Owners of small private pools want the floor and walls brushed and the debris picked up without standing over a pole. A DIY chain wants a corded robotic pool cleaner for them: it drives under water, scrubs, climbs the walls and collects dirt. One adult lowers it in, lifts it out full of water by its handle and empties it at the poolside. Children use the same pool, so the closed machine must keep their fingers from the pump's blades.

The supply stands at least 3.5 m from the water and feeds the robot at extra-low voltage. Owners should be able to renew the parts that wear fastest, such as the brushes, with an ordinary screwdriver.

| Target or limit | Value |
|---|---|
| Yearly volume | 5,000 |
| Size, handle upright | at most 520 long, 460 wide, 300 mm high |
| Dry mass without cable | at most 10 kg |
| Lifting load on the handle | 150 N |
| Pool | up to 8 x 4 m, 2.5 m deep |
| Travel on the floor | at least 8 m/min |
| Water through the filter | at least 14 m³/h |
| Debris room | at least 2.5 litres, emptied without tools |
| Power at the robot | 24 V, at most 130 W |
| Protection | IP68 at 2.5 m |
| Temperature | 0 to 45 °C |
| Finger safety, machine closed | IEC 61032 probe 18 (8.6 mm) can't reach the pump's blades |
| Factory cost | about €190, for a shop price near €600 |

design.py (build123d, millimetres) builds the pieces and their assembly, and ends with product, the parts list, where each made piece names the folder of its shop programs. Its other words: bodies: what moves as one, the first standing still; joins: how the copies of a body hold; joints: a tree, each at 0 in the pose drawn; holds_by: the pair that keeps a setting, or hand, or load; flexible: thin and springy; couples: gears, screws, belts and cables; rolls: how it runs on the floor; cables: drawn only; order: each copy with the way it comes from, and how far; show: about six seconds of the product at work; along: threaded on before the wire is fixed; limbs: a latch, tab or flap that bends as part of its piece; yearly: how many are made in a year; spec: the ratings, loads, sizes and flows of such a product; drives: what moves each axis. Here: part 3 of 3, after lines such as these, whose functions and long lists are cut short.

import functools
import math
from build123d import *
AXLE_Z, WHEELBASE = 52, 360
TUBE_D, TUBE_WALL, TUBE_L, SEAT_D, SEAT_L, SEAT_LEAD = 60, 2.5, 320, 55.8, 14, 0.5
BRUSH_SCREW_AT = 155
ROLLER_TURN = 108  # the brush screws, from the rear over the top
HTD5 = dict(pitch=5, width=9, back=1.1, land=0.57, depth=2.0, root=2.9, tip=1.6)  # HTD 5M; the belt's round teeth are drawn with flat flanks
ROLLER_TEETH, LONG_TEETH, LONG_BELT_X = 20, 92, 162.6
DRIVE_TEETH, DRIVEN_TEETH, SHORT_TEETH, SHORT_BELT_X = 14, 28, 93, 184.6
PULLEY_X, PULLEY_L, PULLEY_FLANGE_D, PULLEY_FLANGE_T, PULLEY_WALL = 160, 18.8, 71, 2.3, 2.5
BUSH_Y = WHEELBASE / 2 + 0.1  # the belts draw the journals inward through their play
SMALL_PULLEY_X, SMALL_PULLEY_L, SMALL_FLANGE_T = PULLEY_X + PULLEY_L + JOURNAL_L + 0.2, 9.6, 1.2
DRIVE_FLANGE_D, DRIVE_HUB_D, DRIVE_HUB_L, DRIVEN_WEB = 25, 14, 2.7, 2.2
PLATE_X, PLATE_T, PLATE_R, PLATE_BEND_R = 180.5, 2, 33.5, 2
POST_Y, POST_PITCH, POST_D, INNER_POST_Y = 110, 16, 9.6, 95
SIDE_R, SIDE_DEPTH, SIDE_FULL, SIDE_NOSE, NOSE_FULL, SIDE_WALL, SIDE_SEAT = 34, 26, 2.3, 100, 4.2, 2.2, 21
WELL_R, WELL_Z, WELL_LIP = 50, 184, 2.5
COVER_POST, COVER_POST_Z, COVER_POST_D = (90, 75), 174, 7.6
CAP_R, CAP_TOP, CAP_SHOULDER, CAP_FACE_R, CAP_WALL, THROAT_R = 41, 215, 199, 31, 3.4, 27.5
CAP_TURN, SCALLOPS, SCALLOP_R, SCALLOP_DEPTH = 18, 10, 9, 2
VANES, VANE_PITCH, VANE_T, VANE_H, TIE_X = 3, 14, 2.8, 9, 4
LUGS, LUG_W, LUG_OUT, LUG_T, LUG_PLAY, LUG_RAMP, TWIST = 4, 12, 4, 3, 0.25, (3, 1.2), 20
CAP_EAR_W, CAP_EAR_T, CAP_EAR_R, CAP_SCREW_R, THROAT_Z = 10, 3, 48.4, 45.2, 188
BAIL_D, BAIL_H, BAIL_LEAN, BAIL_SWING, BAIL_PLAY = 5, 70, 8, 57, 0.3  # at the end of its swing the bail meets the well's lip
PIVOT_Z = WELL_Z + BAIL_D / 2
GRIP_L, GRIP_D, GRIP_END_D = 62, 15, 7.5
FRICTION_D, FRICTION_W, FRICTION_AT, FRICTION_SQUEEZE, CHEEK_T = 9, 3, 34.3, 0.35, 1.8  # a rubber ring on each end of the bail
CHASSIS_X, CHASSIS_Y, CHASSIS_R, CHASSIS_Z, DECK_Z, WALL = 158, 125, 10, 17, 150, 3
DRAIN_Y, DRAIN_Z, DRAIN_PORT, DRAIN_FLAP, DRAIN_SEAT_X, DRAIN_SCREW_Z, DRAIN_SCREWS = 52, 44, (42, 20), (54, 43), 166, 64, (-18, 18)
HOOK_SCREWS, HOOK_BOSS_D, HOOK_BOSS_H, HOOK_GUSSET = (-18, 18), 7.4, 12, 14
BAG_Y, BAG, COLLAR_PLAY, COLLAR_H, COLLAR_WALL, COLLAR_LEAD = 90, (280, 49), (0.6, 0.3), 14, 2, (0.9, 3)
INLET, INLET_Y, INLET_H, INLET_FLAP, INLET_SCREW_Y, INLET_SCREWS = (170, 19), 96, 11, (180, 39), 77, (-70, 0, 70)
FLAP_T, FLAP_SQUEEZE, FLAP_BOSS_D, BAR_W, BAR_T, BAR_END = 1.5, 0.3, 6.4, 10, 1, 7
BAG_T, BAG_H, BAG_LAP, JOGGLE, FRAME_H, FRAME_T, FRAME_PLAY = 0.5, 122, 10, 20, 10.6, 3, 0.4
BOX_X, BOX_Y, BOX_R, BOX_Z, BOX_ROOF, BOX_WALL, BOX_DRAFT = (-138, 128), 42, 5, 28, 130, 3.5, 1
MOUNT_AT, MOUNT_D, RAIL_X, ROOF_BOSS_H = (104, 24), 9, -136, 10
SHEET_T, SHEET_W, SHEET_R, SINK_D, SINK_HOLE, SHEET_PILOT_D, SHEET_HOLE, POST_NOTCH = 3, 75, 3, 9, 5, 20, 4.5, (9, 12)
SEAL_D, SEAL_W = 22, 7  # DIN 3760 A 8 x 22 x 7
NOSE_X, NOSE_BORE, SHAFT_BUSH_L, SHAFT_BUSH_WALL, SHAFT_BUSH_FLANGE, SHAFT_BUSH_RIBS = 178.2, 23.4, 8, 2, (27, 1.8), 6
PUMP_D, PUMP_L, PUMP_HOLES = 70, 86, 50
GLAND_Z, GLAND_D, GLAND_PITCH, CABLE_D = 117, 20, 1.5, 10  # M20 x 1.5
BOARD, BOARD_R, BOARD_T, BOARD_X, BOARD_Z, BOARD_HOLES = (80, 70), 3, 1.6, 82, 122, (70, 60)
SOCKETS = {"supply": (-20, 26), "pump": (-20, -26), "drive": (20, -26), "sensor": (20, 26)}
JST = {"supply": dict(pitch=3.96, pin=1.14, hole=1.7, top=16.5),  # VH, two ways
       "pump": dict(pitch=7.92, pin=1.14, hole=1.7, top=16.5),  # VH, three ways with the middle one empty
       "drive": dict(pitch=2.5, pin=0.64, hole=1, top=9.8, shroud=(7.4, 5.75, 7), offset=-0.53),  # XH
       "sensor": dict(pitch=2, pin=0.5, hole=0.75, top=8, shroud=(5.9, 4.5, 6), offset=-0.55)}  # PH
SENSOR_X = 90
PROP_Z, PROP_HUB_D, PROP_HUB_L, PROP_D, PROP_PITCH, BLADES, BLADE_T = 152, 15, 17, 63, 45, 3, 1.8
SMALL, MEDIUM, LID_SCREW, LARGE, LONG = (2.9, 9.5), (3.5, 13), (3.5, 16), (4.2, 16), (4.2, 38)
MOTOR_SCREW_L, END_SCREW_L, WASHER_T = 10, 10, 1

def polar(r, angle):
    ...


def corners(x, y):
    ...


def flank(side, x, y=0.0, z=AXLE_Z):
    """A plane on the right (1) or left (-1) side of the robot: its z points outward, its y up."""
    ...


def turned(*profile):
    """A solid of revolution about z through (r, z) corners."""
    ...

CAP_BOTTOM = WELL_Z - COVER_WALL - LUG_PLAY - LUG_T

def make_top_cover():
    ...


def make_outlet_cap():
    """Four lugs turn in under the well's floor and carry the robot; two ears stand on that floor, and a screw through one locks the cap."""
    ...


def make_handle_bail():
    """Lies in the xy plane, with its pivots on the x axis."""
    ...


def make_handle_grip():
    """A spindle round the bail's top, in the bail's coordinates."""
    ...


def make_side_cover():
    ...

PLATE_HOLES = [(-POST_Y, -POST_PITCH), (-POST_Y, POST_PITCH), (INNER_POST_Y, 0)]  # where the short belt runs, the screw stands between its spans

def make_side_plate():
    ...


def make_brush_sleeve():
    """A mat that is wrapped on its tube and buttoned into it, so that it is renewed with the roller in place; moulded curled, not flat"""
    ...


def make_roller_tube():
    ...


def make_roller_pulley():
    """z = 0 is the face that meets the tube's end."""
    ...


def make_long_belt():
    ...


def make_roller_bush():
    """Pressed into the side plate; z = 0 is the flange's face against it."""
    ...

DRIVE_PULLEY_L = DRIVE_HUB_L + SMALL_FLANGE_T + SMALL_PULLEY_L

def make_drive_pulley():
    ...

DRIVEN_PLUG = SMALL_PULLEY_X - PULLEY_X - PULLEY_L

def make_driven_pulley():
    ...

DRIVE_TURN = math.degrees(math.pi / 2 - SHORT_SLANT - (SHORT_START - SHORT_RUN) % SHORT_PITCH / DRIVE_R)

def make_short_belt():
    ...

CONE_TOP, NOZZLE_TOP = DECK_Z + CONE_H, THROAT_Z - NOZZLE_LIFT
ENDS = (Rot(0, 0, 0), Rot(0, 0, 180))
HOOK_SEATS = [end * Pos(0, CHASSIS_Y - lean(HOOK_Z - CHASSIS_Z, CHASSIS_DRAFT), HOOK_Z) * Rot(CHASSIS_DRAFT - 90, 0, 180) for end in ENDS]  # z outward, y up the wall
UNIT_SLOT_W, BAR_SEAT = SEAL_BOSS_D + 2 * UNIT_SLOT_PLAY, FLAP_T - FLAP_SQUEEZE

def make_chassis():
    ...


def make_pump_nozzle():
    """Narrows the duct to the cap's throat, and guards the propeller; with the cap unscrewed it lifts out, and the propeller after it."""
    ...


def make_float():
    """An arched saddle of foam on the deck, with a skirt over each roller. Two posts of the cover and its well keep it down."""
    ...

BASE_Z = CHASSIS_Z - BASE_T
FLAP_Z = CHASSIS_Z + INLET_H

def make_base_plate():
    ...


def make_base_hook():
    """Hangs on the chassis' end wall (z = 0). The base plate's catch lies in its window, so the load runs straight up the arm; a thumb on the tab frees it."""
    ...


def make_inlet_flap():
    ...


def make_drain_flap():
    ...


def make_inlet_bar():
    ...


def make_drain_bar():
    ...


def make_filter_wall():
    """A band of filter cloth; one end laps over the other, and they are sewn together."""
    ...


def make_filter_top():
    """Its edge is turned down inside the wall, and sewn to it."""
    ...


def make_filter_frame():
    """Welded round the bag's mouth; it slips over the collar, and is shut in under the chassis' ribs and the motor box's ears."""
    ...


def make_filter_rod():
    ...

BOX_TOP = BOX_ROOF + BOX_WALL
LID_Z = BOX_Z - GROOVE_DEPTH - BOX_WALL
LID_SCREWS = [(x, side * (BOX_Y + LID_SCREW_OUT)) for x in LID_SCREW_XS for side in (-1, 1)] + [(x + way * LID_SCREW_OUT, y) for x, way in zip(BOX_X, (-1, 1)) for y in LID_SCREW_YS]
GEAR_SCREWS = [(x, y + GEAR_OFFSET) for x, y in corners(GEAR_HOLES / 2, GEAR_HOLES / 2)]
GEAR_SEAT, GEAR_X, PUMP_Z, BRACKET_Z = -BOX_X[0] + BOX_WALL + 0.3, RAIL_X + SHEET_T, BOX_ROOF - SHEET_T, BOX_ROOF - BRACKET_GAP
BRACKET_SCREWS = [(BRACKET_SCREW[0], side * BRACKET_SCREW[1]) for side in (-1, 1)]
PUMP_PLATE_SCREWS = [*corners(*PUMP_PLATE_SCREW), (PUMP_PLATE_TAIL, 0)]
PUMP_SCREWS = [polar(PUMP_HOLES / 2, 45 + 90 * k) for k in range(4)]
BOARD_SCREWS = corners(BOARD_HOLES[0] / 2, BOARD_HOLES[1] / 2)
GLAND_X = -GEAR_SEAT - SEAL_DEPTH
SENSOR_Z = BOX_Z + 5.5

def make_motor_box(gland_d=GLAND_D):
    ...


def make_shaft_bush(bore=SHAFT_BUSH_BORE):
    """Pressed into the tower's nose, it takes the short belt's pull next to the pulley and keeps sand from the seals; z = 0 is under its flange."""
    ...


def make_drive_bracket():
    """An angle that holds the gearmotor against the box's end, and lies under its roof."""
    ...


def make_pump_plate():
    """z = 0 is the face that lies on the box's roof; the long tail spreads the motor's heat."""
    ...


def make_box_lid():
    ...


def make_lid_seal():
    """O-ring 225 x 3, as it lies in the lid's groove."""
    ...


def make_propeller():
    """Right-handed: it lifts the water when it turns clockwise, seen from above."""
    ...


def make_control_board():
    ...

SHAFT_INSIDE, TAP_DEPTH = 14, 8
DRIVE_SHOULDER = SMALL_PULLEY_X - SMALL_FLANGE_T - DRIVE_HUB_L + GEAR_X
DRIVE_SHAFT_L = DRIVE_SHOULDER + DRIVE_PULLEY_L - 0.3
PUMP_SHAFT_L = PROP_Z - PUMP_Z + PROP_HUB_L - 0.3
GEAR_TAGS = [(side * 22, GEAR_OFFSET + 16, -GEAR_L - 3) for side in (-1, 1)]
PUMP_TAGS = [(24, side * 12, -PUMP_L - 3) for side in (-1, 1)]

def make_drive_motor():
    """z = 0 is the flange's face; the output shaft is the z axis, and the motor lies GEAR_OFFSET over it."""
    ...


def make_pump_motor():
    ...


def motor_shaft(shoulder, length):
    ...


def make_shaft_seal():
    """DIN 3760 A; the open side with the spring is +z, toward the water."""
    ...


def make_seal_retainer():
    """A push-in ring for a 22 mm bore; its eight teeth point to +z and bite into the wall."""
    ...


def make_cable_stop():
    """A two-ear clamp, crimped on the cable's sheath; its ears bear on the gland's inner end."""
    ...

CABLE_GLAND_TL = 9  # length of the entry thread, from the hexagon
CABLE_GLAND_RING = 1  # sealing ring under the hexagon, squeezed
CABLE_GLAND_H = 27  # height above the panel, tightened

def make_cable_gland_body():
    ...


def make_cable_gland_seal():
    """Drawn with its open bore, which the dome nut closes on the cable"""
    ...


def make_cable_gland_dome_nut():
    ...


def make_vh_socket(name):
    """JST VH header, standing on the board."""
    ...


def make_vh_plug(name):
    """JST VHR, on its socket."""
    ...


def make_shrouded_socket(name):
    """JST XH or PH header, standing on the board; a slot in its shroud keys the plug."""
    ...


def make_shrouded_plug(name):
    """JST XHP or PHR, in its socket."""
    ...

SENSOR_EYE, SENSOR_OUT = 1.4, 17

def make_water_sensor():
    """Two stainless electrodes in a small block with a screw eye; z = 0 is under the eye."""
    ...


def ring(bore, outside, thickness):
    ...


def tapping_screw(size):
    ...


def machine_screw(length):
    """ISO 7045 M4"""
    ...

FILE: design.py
@functools.cache
def countersunk_screw(length):
    """ISO 10642 M4; z = 0 is the head's top."""
    with BuildPart() as screw:
        add(turned((0, -length), (1.6, -length), (2, 0.4 - length), (2, -2.48), (4.48, 0), (0, 0)))
        with BuildSketch():
            RegularPolygon(1.25, 6, major_radius=False)
        extrude(amount=-1.7, mode=Mode.SUBTRACT)
    return screw.part


# ---------------------------------------------------------------- places
FRONT_Y, REAR_Y = -WHEELBASE / 2, WHEELBASE / 2
FLIP = Rot(180, 0, 0)
CAP_PLACE = Rot(0, 0, CAP_TURN)
BAIL_PLACE = CAP_PLACE * Pos(0, 0, PIVOT_Z) * Rot(0, -BAIL_LEAN, 0) * Plane.YZ.location
ROLLERS = [flank(1, 0, y).location * Rot(0, 0, ROLLER_TURN) for y in (FRONT_Y, REAR_Y)]
ROLLER_ENDS = [roller * end for roller in ROLLERS for end in (FLIP, Location())]  # front left, front right, rear left, rear right
FLANKS = [flank(side, 0).location for side in (-1, 1)]
GEAR_PLACE = flank(-1, -GEAR_X).location
SHAFT_PLACE = GEAR_PLACE * Rot(0, 0, 180 - DRIVE_TURN)
PUMP_PLACE = Pos(0, 0, PUMP_Z)
BOARD_PLACE = Pos(BOARD_X, 0, BOARD_Z) * FLIP
DRAINS = [place * Pos(DRAIN_Y, DRAIN_SCREW_Z - AXLE_Z, DRAIN_SEAT_X) * Rot(0, 0, 180) for place in FLANKS]
INLETS = [end * Pos(0, INLET_SCREW_Y, FLAP_Z) for end in ENDS]
BAGS = [end * Pos(0, BAG_Y, CHASSIS_Z) for end in ENDS]
MOTOR_SCREW_SEATS = [GEAR_PLACE * Pos(x, y, SHEET_T) for x, y in GEAR_SCREWS] + [Pos(x, y, BOX_ROOF) for x, y in PUMP_SCREWS]
BRACKET_SCREW_SEATS = [Pos(x, y, z - SHEET_T) * FLIP for places, z in ((BRACKET_SCREWS, BRACKET_Z), (PUMP_PLATE_SCREWS, BOX_ROOF)) for x, y in places]
SEAL_SEATS = [FLANKS[0] * Pos(0, 0, GEAR_SEAT), Pos(0, 0, BOX_TOP)]
GLAND_PLACE = flank(-1, -GLAND_X, 0, GLAND_Z).location
SOCKET_PLACES = {name: BOARD_PLACE * Pos(x, y, BOARD_T) for name, (x, y) in SOCKETS.items()}

if __name__ == "__main__":
    plate, bag_wall, bag_top, rod, seal = make_side_plate(), make_filter_wall(), make_filter_top(), make_filter_rod(), make_shaft_seal()
    inlet_flap, drain_flap, inlet_bar, drain_bar = make_inlet_flap(), make_drain_flap(), make_inlet_bar(), make_drain_bar()
    retainer = make_seal_retainer()
    assembly = Compound(children=[
        Location() * make_chassis(),  # Chassis-1
        Location() * make_top_cover(),  # Top cover-1
        CAP_PLACE * make_outlet_cap(),  # Outlet cap-1
        CAP_PLACE * Pos(CAP_SCREW_R, 0, WELL_Z + CAP_EAR_T) * tapping_screw(SMALL),  # Cap screw-1
        BAIL_PLACE * make_handle_bail(),  # Handle bail-1
        BAIL_PLACE * make_handle_grip(),  # Handle grip-1
        *[BAIL_PLACE * Rot(0, side * 90, 0) * Pos(0, 0, FRICTION_AT) * ring(BAIL_D - 0.4, FRICTION_D, FRICTION_W) for side in (1, -1)],  # Friction ring
        Location() * make_pump_nozzle(),  # Pump nozzle-1
        Location() * make_float(),  # Float-1
        *[Pos(x, y, CONE_TOP - WALL) * FLIP * tapping_screw(MEDIUM) for x, y in corners(*COVER_POST)],  # Cover screw
        *[place * Pos(0, 0, PLATE_X) * plate for place in FLANKS],  # Side plate
        *[place * Pos(x, y, PLATE_X + PLATE_T) * tapping_screw(LARGE) for place in FLANKS for x, y in PLATE_HOLES],  # Plate screw
        *[place * Pos(0, 0, PLATE_X + PLATE_T) * make_side_cover() for place in FLANKS],  # Side cover
        *[place * Pos(x, 0, PLATE_X + PLATE_T + SIDE_SEAT) * tapping_screw(LONG) for place in FLANKS for x in (-POST_Y, POST_Y)],  # Side screw
        *[flank(side, PLATE_X, y).location * make_roller_bush() for side in (-1, 1) for y in (-BUSH_Y, BUSH_Y)],  # Roller bush
        *[roller * make_roller_tube() for roller in ROLLERS],  # Roller tube
        *[roller * make_brush_sleeve() for roller in ROLLERS],  # Brush sleeve
        *[end * Pos(0, 0, PULLEY_X) * make_roller_pulley() for end in ROLLER_ENDS],  # Roller pulley
        *[end * Pos(way * TUBE_D / 2, 0, BRUSH_SCREW_AT) * Rot(0, way * 90, 0) * tapping_screw(MEDIUM) for end in ROLLER_ENDS for way in (1, -1)],  # Brush screw
        *[flank(side, LONG_BELT_X, -side * WHEELBASE / 2).location * make_long_belt() for side in (-1, 1)],  # Long belt
        ROLLER_ENDS[0] * Pos(0, 0, SMALL_PULLEY_X) * make_driven_pulley(),  # Driven pulley-1
        ROLLER_ENDS[0] * Pos(0, 0, SMALL_PULLEY_X - DRIVEN_PLUG + DRIVEN_WEB) * tapping_screw(MEDIUM),  # Pulley screw-1
        flank(1, -SHORT_BELT_X - HTD5["width"], FRONT_Y).location * make_short_belt(),  # Short belt-1
        SHAFT_PLACE * Pos(0, 0, DRIVE_SHOULDER) * make_drive_pulley(),  # Drive pulley-1
        SHAFT_PLACE * Pos(0, 0, DRIVE_SHOULDER + DRIVE_PULLEY_L) * ring(4.3, DRIVE_FLANGE_D, WASHER_T),  # Belt washer-1
        SHAFT_PLACE * Pos(0, 0, DRIVE_SHOULDER + DRIVE_PULLEY_L + WASHER_T) * machine_screw(END_SCREW_L),  # Shaft screw, thread lock-1
        Location() * make_motor_box(),  # Motor box-1
        Location() * make_box_lid(),  # Box lid-1
        Location() * make_lid_seal(),  # Lid O-ring-1
        *[Pos(x, y, LID_Z) * FLIP * tapping_screw(LID_SCREW) for x, y in LID_SCREWS],  # Lid screw
        *[Pos(x, y, DECK_Z) * tapping_screw(LARGE) for x, y in corners(*MOUNT_AT)],  # Mount screw
        GEAR_PLACE * make_drive_motor(),  # Drive motor-1
        SHAFT_PLACE * motor_shaft(DRIVE_SHOULDER, DRIVE_SHAFT_L),  # Drive motor shaft-1
        PUMP_PLACE * make_pump_motor(),  # Pump motor-1
        PUMP_PLACE * motor_shaft(PROP_Z - PUMP_Z, PUMP_SHAFT_L),  # Pump motor shaft-1
        *[seat * Pos(0, 0, k * SEAL_W) * seal for seat in SEAL_SEATS for k in (0, 1)],  # Shaft seal
        *[seat * Pos(0, 0, 2 * SEAL_W) * retainer for seat in SEAL_SEATS],  # Seal retainer
        FLANKS[0] * Pos(0, 0, NOSE_X) * make_shaft_bush(),  # Shaft bush-1
        Location() * make_drive_bracket(),  # Drive bracket-1
        Pos(0, 0, BOX_ROOF) * make_pump_plate(),  # Pump plate-1
        *[seat * countersunk_screw(MOTOR_SCREW_L) for seat in MOTOR_SCREW_SEATS],  # Motor screw, thread lock
        *[seat * tapping_screw(MEDIUM) for seat in BRACKET_SCREW_SEATS],  # Bracket screw
        Pos(0, 0, PROP_Z) * make_propeller(),  # Propeller-1
        Pos(0, 0, PROP_Z + PROP_HUB_L) * ring(4.3, 12, WASHER_T),  # Propeller washer-1
        Pos(0, 0, PROP_Z + PROP_HUB_L + WASHER_T) * machine_screw(END_SCREW_L),  # Shaft screw, thread lock-2
        GLAND_PLACE * Pos(0, 0, CABLE_GLAND_RING - CABLE_GLAND_TL) * make_cable_stop(),  # Cable stop-1
        GLAND_PLACE * make_cable_gland_body(),  # Cable gland body-1
        GLAND_PLACE * make_cable_gland_seal(),  # Cable gland seal-1
        GLAND_PLACE * make_cable_gland_dome_nut(),  # Cable gland dome nut-1
        BOARD_PLACE * make_control_board(),  # Control board-1
        *[BOARD_PLACE * Pos(x, y, BOARD_T) * tapping_screw(SMALL) for x, y in BOARD_SCREWS],  # Board screw
        SOCKET_PLACES["supply"] * make_vh_socket("supply"),  # Board socket-1
        SOCKET_PLACES["supply"] * make_vh_plug("supply"),  # Lead plug-1
        SOCKET_PLACES["pump"] * make_vh_socket("pump"),  # Pump board socket-1
        SOCKET_PLACES["pump"] * make_vh_plug("pump"),  # Pump lead plug-1
        SOCKET_PLACES["drive"] * make_shrouded_socket("drive"),  # Drive board socket-1
        SOCKET_PLACES["drive"] * make_shrouded_plug("drive"),  # Drive lead plug-1
        SOCKET_PLACES["sensor"] * make_shrouded_socket("sensor"),  # Sensor board socket-1
        SOCKET_PLACES["sensor"] * make_shrouded_plug("sensor"),  # Sensor lead plug-1
        Pos(SENSOR_X, 0, SENSOR_Z) * Rot(0, 0, 180) * make_water_sensor(),  # Water sensor-1
        Pos(SENSOR_X, 0, SENSOR_Z + SENSOR_EYE) * tapping_screw(SMALL),  # Sensor screw-1
        *[place * drain_flap for place in DRAINS],  # Drain flap
        *[place * Pos(0, 0, BAR_SEAT) * drain_bar for place in DRAINS],  # Drain bar
        *[seat * make_base_hook() for seat in HOOK_SEATS],  # Base hook
        *[seat * Pos(x, 0, -WALL) * FLIP * tapping_screw(MEDIUM) for seat in HOOK_SEATS for x in HOOK_SCREWS],  # Hook screw
        Location() * make_base_plate(),  # Base plate-1
        *[place * inlet_flap for place in INLETS],  # Inlet flap
        *[place * Pos(0, 0, BAR_SEAT) * inlet_bar for place in INLETS],  # Inlet bar
        *[place * Pos(x, 0, BAR_SEAT + BAR_T) * tapping_screw(SMALL) for places, xs in ((DRAINS, DRAIN_SCREWS), (INLETS, INLET_SCREWS)) for place in places for x in xs],  # Flap screw
        *[place * rod for place in BAGS],  # Filter rod
        *[place * bag_wall for place in BAGS],  # Filter bag wall
        *[place * Pos(0, 0, BAG_H - BAG_T) * bag_top for place in BAGS],  # Filter bag top
        *[place * make_filter_frame() for place in BAGS],  # Filter frame
    ])


# ---------------------------------------------------------------- product
def copies(name, first, last):
    return [f"{name}-{k}" for k in range(first, last + 1)]


def made(name, material, finish, **more):
    return {name: {"folder": name.lower().replace(" ", "_"), "material": material, "finish": finish, **more}}


def screws(size, *names, finish="stainless steel"):
    return {name: {"bought": f"TAPPING {size[0]}x{size[1]}", "material": "stainless steel 316", "finish": finish} for name in names}


def tapped(x, y, z0, z1):
    return {"male": False, "d": 4, "pitch": 0.7, "from": [x, y, z0], "to": [x, y, z1]}


def put(names, way, travel, **more):
    return {"put": [names] if isinstance(names, str) else names, "from": list(way), "travel": travel, **more}


def point(place, *local):
    return [round(v, 2) for v in (place * Pos(*local)).position]


def heading(place, *local):
    return [round(a - b, 3) for a, b in zip((place * Pos(*local)).position, place.position)]


ABOVE, BELOW, LEFT, RIGHT = (0, 0, 1), (0, 0, -1), (-1, 0, 0), (1, 0, 0)
DRIVE_UNIT = "brushed DC gear motor 63 mm, 24 V, 60 rpm, 0.55 N m, 1 A, spur gearbox 58:1, with suppression capacitors, thermal cut-out and stainless 316 shaft"
PUMP_UNIT = "brushed DC motor 70 mm, 24 V, 2800 rpm, 0.25 N m, 4 A, with suppression capacitors, thermal cut-out, ball bearings and stainless 316 shaft"
GLAND_UNIT = "cable gland M20 x 1.5, cable 7 to 13 mm, nylon, IP68"
CAP_AXIS = heading(CAP_PLACE, 0, 1, 0)
BOARD_SOCKETS = ["Board socket-1", "Pump board socket-1", "Drive board socket-1", "Sensor board socket-1"]
LEAD_PLUGS = ["Lead plug-1", "Pump lead plug-1", "Drive lead plug-1", "Sensor lead plug-1"]


def roller_steps(k):
    """A roller is built aside, from its tube outward."""
    return {"group": ("front roller", "rear roller")[k], "steps": [
        {"put": [f"Roller tube-{k + 1}"]}, put(f"Roller pulley-{2 * k + 1}", LEFT, 20), put(f"Roller pulley-{2 * k + 2}", RIGHT, 20),
        *[put([f"Brush screw-{4 * k + j}", f"Brush screw-{4 * k + j + 2}"], heading(ROLLERS[k], way, 0, 0), 35) for j, way in ((1, 1), (2, -1))],
        {"put": [f"Brush sleeve-{k + 1}"], "in_place": "wound"}]}


def plug_pole(name, pole):
    """Where one core leaves a plug."""
    return point(SOCKET_PLACES[name], pole * JST[name]["pitch"] / 2, 0, JST[name]["top"])


def core(colour, d, *way):
    return {"d": d, "finish": colour + " plastic", "through": [["frame", list(at), list(toward)] for at, toward in way]}

def harness():
    """Two cores to each plug; they pass the pump motor along the box's walls."""
    lane, cores = PUMP_D / 2 + 3, []
    for pole, colour in ((-1, "red"), (1, "black")):
        x, y, z = plug_pole("supply", pole)
        low = z - 10 + 1.6 * pole
        cores.append(core(colour, 2.6, ((BOX_X[0] + 3, 1.6 * pole, GLAND_Z), RIGHT), ((-75, -22 + 1.6 * pole, GLAND_Z - 2), (1, -0.4, -0.15)), ((-25, -lane, low + 4), (1, 0, -0.2)), ((25, -lane, low), RIGHT),
                          ((x - 10, y - 3, low - 1), (1, 0.5, 0)), ((x, y, z), ABOVE)))
        x, y, z = plug_pole("drive", pole)
        tag, low = point(GEAR_PLACE, *GEAR_TAGS[pole > 0]), z - 29 + 1.4 * pole
        over = [(tag, (0.3, 0, 1)), ((tag[0] - 2, -5, 106), (0, 1, 0)), ((-33, 28, 98), (0.7, 0.6, -0.5))] if tag[1] < 0 else [(tag, (0.6, 0.8, 0))]
        cores.append(core(colour, 1.7, *over, ((-12, lane, low + 3 * (tag[1] < 0)), (1, 0, -0.1)), ((25, lane, low), RIGHT), ((x - 14, y + 3, low + 2), (1, -0.2, 0.3)), ((x, y, z), ABOVE)))
        x, y, z = plug_pole("pump", pole)
        tag = point(PUMP_PLACE, *PUMP_TAGS[pole > 0])
        cores.append(core(colour, 2.6, ((tag[0], tag[1], tag[2] - 1), RIGHT), ((x - 12, tag[1] / 2 + 10, tag[2] + 6), (1, 0.3, 0.8)), ((x, y, z - 20), ABOVE), ((x, y, z), ABOVE)))
        x, y, z = plug_pole("sensor", pole)
        loop = [((SENSOR_X + 8 + dx, dy, 46 + 4 * k + 1.2 * pole), (-dy / 20, dx / 20, 0.15)) for k, (dx, dy) in enumerate(polar(20, 90 * k) for k in range(7))]  # slack, to lay the lid aside
        cores.append(core("white", 1.3, ((SENSOR_X + 3 * pole, 5 - SENSOR_OUT, SENSOR_Z + 6), (0.3, 0, 1)), *loop, ((x - 4, y + 2, 82), (0.5, -0.2, 0.8)), ((x, y, z), ABOVE)))
    return cores


product = {
    "name": "Robotic pool cleaner",
    "yearly": 5000,
    "pieces": {
        **made("Top cover", "ABS", "#8f1026 paint"),
        **made("Outlet cap", "ASA", "#8b8d9a plastic"),
        **made("Handle bail", "stainless steel 316", "stainless steel"),
        **made("Handle grip", "TPE", "black plastic"),
        **made("Side plate", "stainless steel 316", "stainless steel"),
        **made("Side cover", "ASA", "#e9e5f0 plastic"),
        **made("Brush sleeve", "rubber EPDM", "#6b6d78 rubber"),
        **made("Roller tube", "PVC", "grey plastic"),
        **made("Roller pulley", "acetal (POM)", "white plastic"),
        **made("Roller bush", "HDPE", "black plastic"),
        **made("Drive pulley", "acetal (POM)", "white plastic"),
        **made("Driven pulley", "acetal (POM)", "white plastic"),
        **made("Chassis", "ASA", "#24262a plastic"),
        **made("Pump nozzle", "ASA", "#24262a plastic"),
        **made("Base hook", "ASA", "#24262a plastic"),
        **made("Float", "foam", "dark grey"),
        **made("Base plate", "ASA", "#55585f plastic"),
        **made("Inlet flap", "rubber EPDM", "black rubber"),
        **made("Drain flap", "rubber EPDM", "black rubber"),
        **made("Inlet bar", "stainless steel 316", "stainless steel"),
        **made("Drain bar", "stainless steel 316", "stainless steel"),
        **made("Filter bag wall", "fabric", "white fabric"),
        **made("Filter bag top", "fabric", "white fabric"),
        **made("Filter frame", "PP", "#2a62a8 plastic"),
        **made("Filter rod", "stainless steel 316", "stainless steel", flexible=True),
        **made("Motor box", "PP-GF30", "black plastic"),
        **made("Box lid", "PP-GF30", "black plastic"),
        **made("Shaft bush", "acetal (POM)", "white plastic"),
        **made("Drive bracket", "aluminium 5052-H32", "aluminium"),
        **made("Pump plate", "aluminium 5052-H32", "aluminium"),
        **made("Propeller", "PP-GF30", "#eadfae plastic"),
        **made("Control board", "FR4", "green"),
        "Long belt": {"bought": "timing belt T10, 16 wide, endless, 920 long, 92 teeth, polyurethane with aramid cords and a ribbed back", "material": "TPU", "finish": "#b3944e plastic", "grams": 62, "flexible": True},
        "Short belt": {"bought": "timing belt HTD 5M, 9 wide, endless, 465 long, 93 teeth", "material": "rubber CR", "finish": "black rubber", "grams": 15, "flexible": True},
        "Drive motor": {"bought": DRIVE_UNIT, "material": "steel and zinc", "finish": "dark grey paint", "grams": 1020, "threads": [tapped(x, y, 0, -TAP_DEPTH) for x, y in GEAR_SCREWS]},
        "Drive motor shaft": {"bought": DRIVE_UNIT, "material": "stainless steel 316", "finish": "stainless steel", "grams": 27, "threads": [tapped(0, 0, DRIVE_SHAFT_L, DRIVE_SHAFT_L - END_SCREW_L)]},
        "Pump motor": {"bought": PUMP_UNIT, "material": "zinc steel", "finish": "zinc steel", "grams": 1450, "threads": [tapped(x, y, 0, -TAP_DEPTH - 1) for x, y in PUMP_SCREWS]},
        "Pump motor shaft": {"bought": PUMP_UNIT, "material": "stainless steel 316", "finish": "stainless steel", "grams": 19, "threads": [tapped(0, 0, PUMP_SHAFT_L, PUMP_SHAFT_L - END_SCREW_L)]},
        "Shaft seal": {"bought": "rotary shaft seal 8 x 22 x 7, type A, FKM, stainless spring, packed with silicone grease", "material": "rubber FKM", "finish": "#5a3424 rubber", "grams": 5},
        "Seal retainer": {"bought": "push-in retaining ring for a 22 mm bore, toothed, stainless", "material": "stainless steel 316", "finish": "stainless steel", "grams": 0.3},
        "Friction ring": {"bought": "rubber spacer 4.6 x 9 x 3, EPDM, 70 Shore A", "material": "rubber EPDM", "finish": "black rubber", "grams": 0.2},
        "Cable stop": {"bought": "two-ear clamp 9 to 11 mm, stainless", "material": "stainless steel 304", "finish": "stainless steel", "grams": 1.8},
        "Lid O-ring": {"bought": "O-ring of 225 mm bore and 3 mm cord, EPDM", "material": "rubber EPDM", "finish": "black rubber", "grams": 6},
        "Cable gland body": {"bought": GLAND_UNIT, "material": "PA6", "finish": "black plastic", "grams": 6.5,
                             "threads": [{"male": True, "d": GLAND_D, "pitch": GLAND_PITCH, "from": [0, 0, 1], "to": [0, 0, CABLE_GLAND_RING - CABLE_GLAND_TL]}]},
        "Cable gland seal": {"bought": GLAND_UNIT, "material": "rubber EPDM", "finish": "black rubber", "grams": 2.1},
        "Cable gland dome nut": {"bought": GLAND_UNIT, "material": "PA6", "finish": "black plastic", "grams": 4.2},
        "Board socket": {"bought": "JST VH header B2P-VH, 2 pins, keyed, 10 A", "material": "PA6", "finish": "white plastic", "grams": 0.7},
        "Lead plug": {"bought": "JST VH plug VHR-2N, 2 pins, keyed, 10 A, with SVH-41T contacts for AWG 16", "material": "PA6", "finish": "white plastic", "grams": 1},
        "Pump board socket": {"bought": "JST VH header B2P3-VH, 3 ways with 2 pins, keyed, 10 A", "material": "PA6", "finish": "white plastic", "grams": 0.9},
        "Pump lead plug": {"bought": "JST VH plug VHR-3N, 3 ways with 2 contacts, keyed, 10 A", "material": "PA6", "finish": "white plastic", "grams": 1.3},
        "Drive board socket": {"bought": "JST XH header B2B-XH-A, 2 pins, keyed, 3 A", "material": "PA6", "finish": "white plastic", "grams": 0.3},
        "Drive lead plug": {"bought": "JST XH plug XHP-2, 2 pins, keyed, 3 A", "material": "PA6", "finish": "white plastic", "grams": 0.3},
        "Sensor board socket": {"bought": "JST PH header B2B-PH-K-S, 2 pins, keyed, 2 A", "material": "PA6", "finish": "white plastic", "grams": 0.15},
        "Sensor lead plug": {"bought": "JST PH plug PHR-2, 2 pins, keyed, 2 A", "material": "PA6", "finish": "white plastic", "grams": 0.15},
        "Water sensor": {"bought": "water leak sensor with two stainless electrodes and a screw eye", "material": "ABS", "finish": "white plastic", "grams": 3},
        "Belt washer": {"bought": "mudguard washer 4.3 x 25 x 1, A4", "material": "stainless steel 316", "finish": "stainless steel", "grams": 3.8},
        "Propeller washer": {"bought": "large washer ISO 7093 4.3 x 12 x 1, A4", "material": "stainless steel 316", "finish": "stainless steel", "grams": 0.8},
        "Motor screw, thread lock": {"bought": f"ISO10642 M4x{MOTOR_SCREW_L}", "material": "stainless steel 316", "finish": "stainless steel"},
        "Shaft screw, thread lock": {"bought": f"ISO7045 M4x{END_SCREW_L}", "material": "stainless steel 316", "finish": "stainless steel"},
        **screws(SMALL, "Board screw", "Sensor screw", "Flap screw", "Cap screw"),
        **screws(MEDIUM, "Cover screw", "Hook screw", "Pulley screw", "Bracket screw"),
        **screws(MEDIUM, "Brush screw", finish="black stainless steel"),
        **screws(LID_SCREW, "Lid screw"),
        **screws(LARGE, "Plate screw", "Mount screw"),
        **screws(LONG, "Side screw"),
    },
    "bodies": {
        "frame": ["Chassis-1"],
        "front roller": ["Roller tube-1", "Brush sleeve-1", *copies("Roller pulley", 1, 2), *copies("Brush screw", 1, 4), "Driven pulley-1", "Pulley screw-1"],
        "rear roller": ["Roller tube-2", "Brush sleeve-2", *copies("Roller pulley", 3, 4), *copies("Brush screw", 5, 8)],
        "drive shaft": ["Drive motor shaft-1", "Drive pulley-1", "Belt washer-1", "Shaft screw, thread lock-1"],
        "propeller": ["Pump motor shaft-1", "Propeller-1", "Propeller washer-1", "Shaft screw, thread lock-2"],
        "handle": ["Handle bail-1", "Handle grip-1", *copies("Friction ring", 1, 2)],
    },
    "joins": [
        ["Handle grip-1", "Handle bail-1", "overmould"],
        *[[spacer, "Handle bail-1", "press"] for spacer in copies("Friction ring", 1, 2)],
        *[["Base plate-1", hook, "snap"] for hook in copies("Base hook", 1, 2)],  # each arm bends 4 mm aside
        *[[f"Roller bush-{k}", f"Side plate-{(k + 1) // 2}", "press"] for k in range(1, 5)],
        ["Shaft bush-1", "Motor box-1", "press"],
        *[[f"Brush sleeve-{k}", f"Roller tube-{k}", "snap"] for k in (1, 2)],
        *[[seal, "Motor box-1", "press"] for seal in (*copies("Shaft seal", 1, 4), *copies("Seal retainer", 1, 2))],
        *[[rod, "Base plate-1", "clamp"] for rod in copies("Filter rod", 1, 2)],  # its legs are bent too far, and spring against their sockets
        *[[f"Filter bag top-{k}", f"Filter bag wall-{k}", "sew"] for k in (1, 2)],
        *[[f"Filter frame-{k}", f"Filter bag wall-{k}", "weld"] for k in (1, 2)],  # by ultrasound; the cloth is polypropylene too
        *[[socket, "Control board-1", "solder"] for socket in BOARD_SOCKETS],
        *[[plug, socket, "press"] for plug, socket in zip(LEAD_PLUGS, BOARD_SOCKETS)],  # each also has a latch, whose barb isn't drawn
    ],
    "joints": [
        {"name": "front roller", "type": "hinge", "on": "frame", "moves": "front roller", "at": [0, FRONT_Y, AXLE_Z], "axis": [1, 0, 0]},
        {"name": "rear roller", "type": "hinge", "on": "frame", "moves": "rear roller", "at": [0, REAR_Y, AXLE_Z], "axis": [1, 0, 0]},
        {"name": "drive shaft", "type": "hinge", "on": "frame", "moves": "drive shaft", "at": [GEAR_X, 0, AXLE_Z], "axis": [1, 0, 0]},
        {"name": "propeller", "type": "hinge", "on": "frame", "moves": "propeller", "at": [0, 0, PUMP_Z], "axis": [0, 0, -1]},
        {"name": "handle", "type": "hinge", "on": "frame", "moves": "handle", "at": [0, 0, PIVOT_Z], "axis": CAP_AXIS, "range": [BAIL_LEAN - BAIL_SWING, BAIL_LEAN + BAIL_SWING],
         "holds_by": ["Friction ring-1", "Outlet cap-1"]},  # the other ring rubs alike
    ],
    "couples": [
        {"follows": "drive shaft", "drive": "front roller", "between": ["Drive pulley-1", "Driven pulley-1"], "belt": "Short belt-1"},
        {"follows": "rear roller", "drive": "front roller", "between": ["Roller pulley-3", "Roller pulley-1"], "belt": "Long belt-1"},
        {"follows": "rear roller", "drive": "front roller", "between": ["Roller pulley-4", "Roller pulley-2"], "belt": "Long belt-2"},
    ],
    "drives": [
        {"joint": "front roller", "by": ["Drive motor-1", "Drive motor shaft-1"], "rated": 1.0, "peak": 1.3, "speed": 180},  # for both rollers together, after the 2:1 belt
        {"joint": "propeller", "by": ["Pump motor-1", "Pump motor shaft-1"], "rated": 0.25, "peak": 0.33, "speed": 16800},
    ],
    "rolls": {"along": [0, -1, 0], "wheels": [["front roller", "Brush sleeve-1"], ["rear roller", "Brush sleeve-2"]], "driven_by": "front roller"},
    "limbs": [
        *[{"name": f"inlet flap {k + 1}", "of": f"Inlet flap-{k + 1}", "box": [[-INLET_FLAP[0], BAR_W / 2 + 2, -1], [INLET_FLAP[0], INLET_FLAP[1], FLAP_T + 1]],
           "at": point(place, 0, BAR_W / 2 + 2, FLAP_T), "axis": heading(place, 1, 0, 0), "range": [0, 60]} for k, place in enumerate(INLETS)],
        *[{"name": f"drain flap {k + 1}", "of": f"Drain flap-{k + 1}", "box": [[-DRAIN_FLAP[0], BAR_W / 2 + 2, -1], [DRAIN_FLAP[0], DRAIN_FLAP[1], FLAP_T + 1]],
           "at": point(place, 0, BAR_W / 2 + 2, FLAP_T), "axis": heading(place, 1, 0, 0), "range": [0, 25]} for k, place in enumerate(DRAINS)],
    ],
    # Rails:  24 V, 8.3 A (and 16 A for 5 s) from the isolated pool-side supply (a cabinet of its own, with the on switch), by the floating cable and the gland to plug 1 (VH, 10 A), fused at 8 A
    #         The cable is 18 m of 2 x AWG 16 (1.3 mm2, 10 A) in a foamed sheath. The supply gives 26.5 V (220 W), so that 24 V reach the running robot
    #         It carries 5 A running, and 5.3 A with the drive stalled or the pump starting; the drive starts after the pump
    #         3.3 V, 20 mA from the board's regulator, for the controller and the tilt sensor on the board
    # Pump motor, 4 A (5.3 A peak, to which the controller's soft start holds it): low-side MOSFET with flywheel diode and shunt, by plug 2 (wide VH, 10 A)
    # Drive motor, 1 A (1.3 A peak, set by the bridge's shunt): reversing bridge DRV8870, by plug 3 (XH, 3 A)
    # Water sensor: an analogue input of the controller, by plug 4 (PH); water in the box stops both motors
    "cables": [  # only the first 0.2 m of the floating cable's 18 m are drawn
        {"d": CABLE_D, "finish": "#1f62a8 rubber", "through": [["frame", at, toward] for at, toward in (
            ([BOX_X[0] + 3, 0, GLAND_Z], LEFT), ([GLAND_X - CABLE_GLAND_H - 2, 0, GLAND_Z], LEFT), ([-226, 0, 96], (-0.7, 0, -0.7)), ([-252, 0, 50], (-0.35, 0, -0.94)), ([-305, 0, CABLE_D / 2], LEFT))]},
        *harness(),
    ],
    "order": [
        {"group": "board", "steps": [{"put": ["Control board-1"]}, put(BOARD_SOCKETS, BELOW, 15)]},
        {"group": "lid", "steps": [{"put": ["Box lid-1"]}, put("Lid O-ring-1", ABOVE, 15), put("Water sensor-1", ABOVE, 15), put("Sensor screw-1", ABOVE, 15)]},
        {"group": "drive", "steps": [{"put": ["Drive motor-1", "Drive motor shaft-1"]}, put("Drive bracket-1", LEFT, 105), put(copies("Motor screw, thread lock", 1, 4), LEFT, 25)]},
        {"group": "pump", "steps": [{"put": ["Pump motor-1", "Pump motor shaft-1"]}, put("Pump plate-1", ABOVE, 50), put(copies("Motor screw, thread lock", 5, 8), ABOVE, 25)]},
        {"group": "motor unit", "steps": [
            {"put": ["Motor box-1"]},
            put("Shaft seal-1", LEFT, 45), put("Shaft seal-2", LEFT, 45), put("Shaft seal-3", ABOVE, 25), put("Shaft seal-4", ABOVE, 25),
            put("Seal retainer-1", LEFT, 30), put("Seal retainer-2", ABOVE, 10), put("Shaft bush-1", LEFT, 15), put("Cable stop-1", LEFT, 25),
            put(["Cable gland body-1", "Cable gland seal-1", "Cable gland dome nut-1"], LEFT, 20),
            {"put": ["@drive"], "path": [[DRIVE_SHAFT_L + 4, 0, 0], [0, 0, -110]]}, put(copies("Bracket screw", 1, 2), BELOW, 120),
            put("@pump", BELOW, 150), put(copies("Bracket screw", 3, len(BRACKET_SCREW_SEATS)), BELOW, 120),
            put("@board", BELOW, 110), put(copies("Board screw", 1, 4), BELOW, 110), put(LEAD_PLUGS, BELOW, 100),
            put("@lid", BELOW, 25), put(copies("Lid screw", 1, len(LID_SCREWS)), BELOW, 20),
            put("Propeller-1", ABOVE, 25), put("Propeller washer-1", ABOVE, 10), put("Shaft screw, thread lock-2", ABOVE, 15)]},
        {"put": ["Chassis-1"]},
        *[step for k, seat in enumerate(HOOK_SEATS) for step in (put(f"Base hook-{k + 1}", heading(seat, 0, 0, 1), 15), put(copies("Hook screw", 2 * k + 1, 2 * k + 2), heading(seat, 0, 0, -1), 20))],
        put("@motor unit", BELOW, 170), put(copies("Mount screw", 1, 4), ABOVE, 25),
        *[put(names, way, 25) for k, way in ((1, LEFT), (2, RIGHT)) for names in (f"Drain flap-{k}", f"Drain bar-{k}", copies("Flap screw", 2 * k - 1, 2 * k))],
        roller_steps(0), roller_steps(1),
        *[{"group": name, "steps": [{"put": [f"Side plate-{k}"]}, put(copies("Roller bush", 2 * k - 1, 2 * k), way, 10)]} for k, name, way in ((1, "left plate", RIGHT), (2, "right plate", LEFT))],
        put("@front roller", (0, -1, 0), 60), put("@rear roller", (0, 1, 0), 60),  # they lie on the bench, with the chassis on a block between them
        put("Long belt-2", RIGHT, 30), put("@right plate", RIGHT, 20), put(copies("Plate screw", 4, 6), RIGHT, 25),
        put("Long belt-1", LEFT, 40), put("@left plate", LEFT, 25), put(copies("Plate screw", 1, 3), LEFT, 25),
        put("Drive pulley-1", LEFT, 20), put("Driven pulley-1", LEFT, 20), put("Pulley screw-1", LEFT, 25),
        put("Short belt-1", LEFT, 20), put("Belt washer-1", LEFT, 10), put("Shaft screw, thread lock-1", LEFT, 15),
        put("Side cover-1", LEFT, 30), put(copies("Side screw", 1, 2), LEFT, 45), put("Side cover-2", RIGHT, 30), put(copies("Side screw", 3, 4), RIGHT, 45),
        put("Float-1", ABOVE, 70), put("Top cover-1", ABOVE, 90), put(copies("Cover screw", 1, 4), BELOW, 175), put("Pump nozzle-1", ABOVE, 35),
        {"group": "cap", "steps": [
            {"put": ["Handle bail-1"]}, put("Handle grip-1", ABOVE, GRIP_D),  # the grip is moulded on, not put on
            put("Friction ring-1", heading(BAIL_PLACE, -1, 0, 0), 8), put("Friction ring-2", heading(BAIL_PLACE, 1, 0, 0), 8),
            {"put": ["Outlet cap-1"], "path": [[0, 0, PIVOT_Z - CAP_BOTTOM + BAIL_D / 2 + 0.5], heading(CAP_PLACE, 2.5 * CAP_R, 0, 0)]}]},
        put("@cap", ABOVE, 30, turn={"at": [0, 0, WELL_Z], "axis": [0, 0, 1], "angle": TWIST}), put("Cap screw-1", ABOVE, 35),
        *[{"group": f"bag {k}", "steps": [{"put": [f"Filter bag wall-{k}"]}, put(f"Filter frame-{k}", BELOW, 15), put(f"Filter bag top-{k}", ABOVE, 10)]} for k in (1, 2)],
        {"group": "base", "steps": [
            {"put": ["Base plate-1"]}, put(copies("Inlet flap", 1, 2), ABOVE, 20), put(copies("Inlet bar", 1, 2), ABOVE, 20), put(copies("Flap screw", 5, 10), ABOVE, 20),
            put(copies("Filter rod", 1, 2), ABOVE, 30), put("@bag 1", ABOVE, BAG_H + 5), put("@bag 2", ABOVE, BAG_H + 5)]},
        put("@base", BELOW, BAG_H + 10),
    ],
    "show": [
        {"move": {"propeller": 720, "inlet flap 1": 55, "inlet flap 2": 55}, "seconds": 0.8},
        {"move": {"front roller": 360, "propeller": 3600}, "seconds": 2, "steady": True},
        {"move": {"front roller": 0, "propeller": 6480}, "seconds": 2, "steady": True},
        {"move": {"propeller": 6840, "inlet flap 1": 0, "inlet flap 2": 0, "handle": BAIL_LEAN + 30}, "seconds": 0.8},
        {"move": {"handle": 0}, "seconds": 0.6},
    ],
    "spec": {
        "size": [417, 464, 263],
        "grams": 8400,
        "volts": 24, "watts": 130, "ip": 68, "depth_m": 2.5, "use": "outdoor, wet", "celsius": [0, 45], "rpm": 2800,
        "loads": [{"on": "Handle grip-1", "newtons": 150, "way": heading(BAIL_PLACE, 0, 1, 0)}],  # lifted out, still full of water
        "flows": [{"of": "water", "bar": 0.06, "in": [0, -INLET_Y, BASE_Z + 2], "out": [0, VANE_PITCH / 2, CAP_TOP - 2], "open": {"inlet flap 1": 60, "inlet flap 2": 60},
                   "shut": {"inlet flap 1": 0, "inlet flap 2": 0}, "bore": 10}],
    },
}
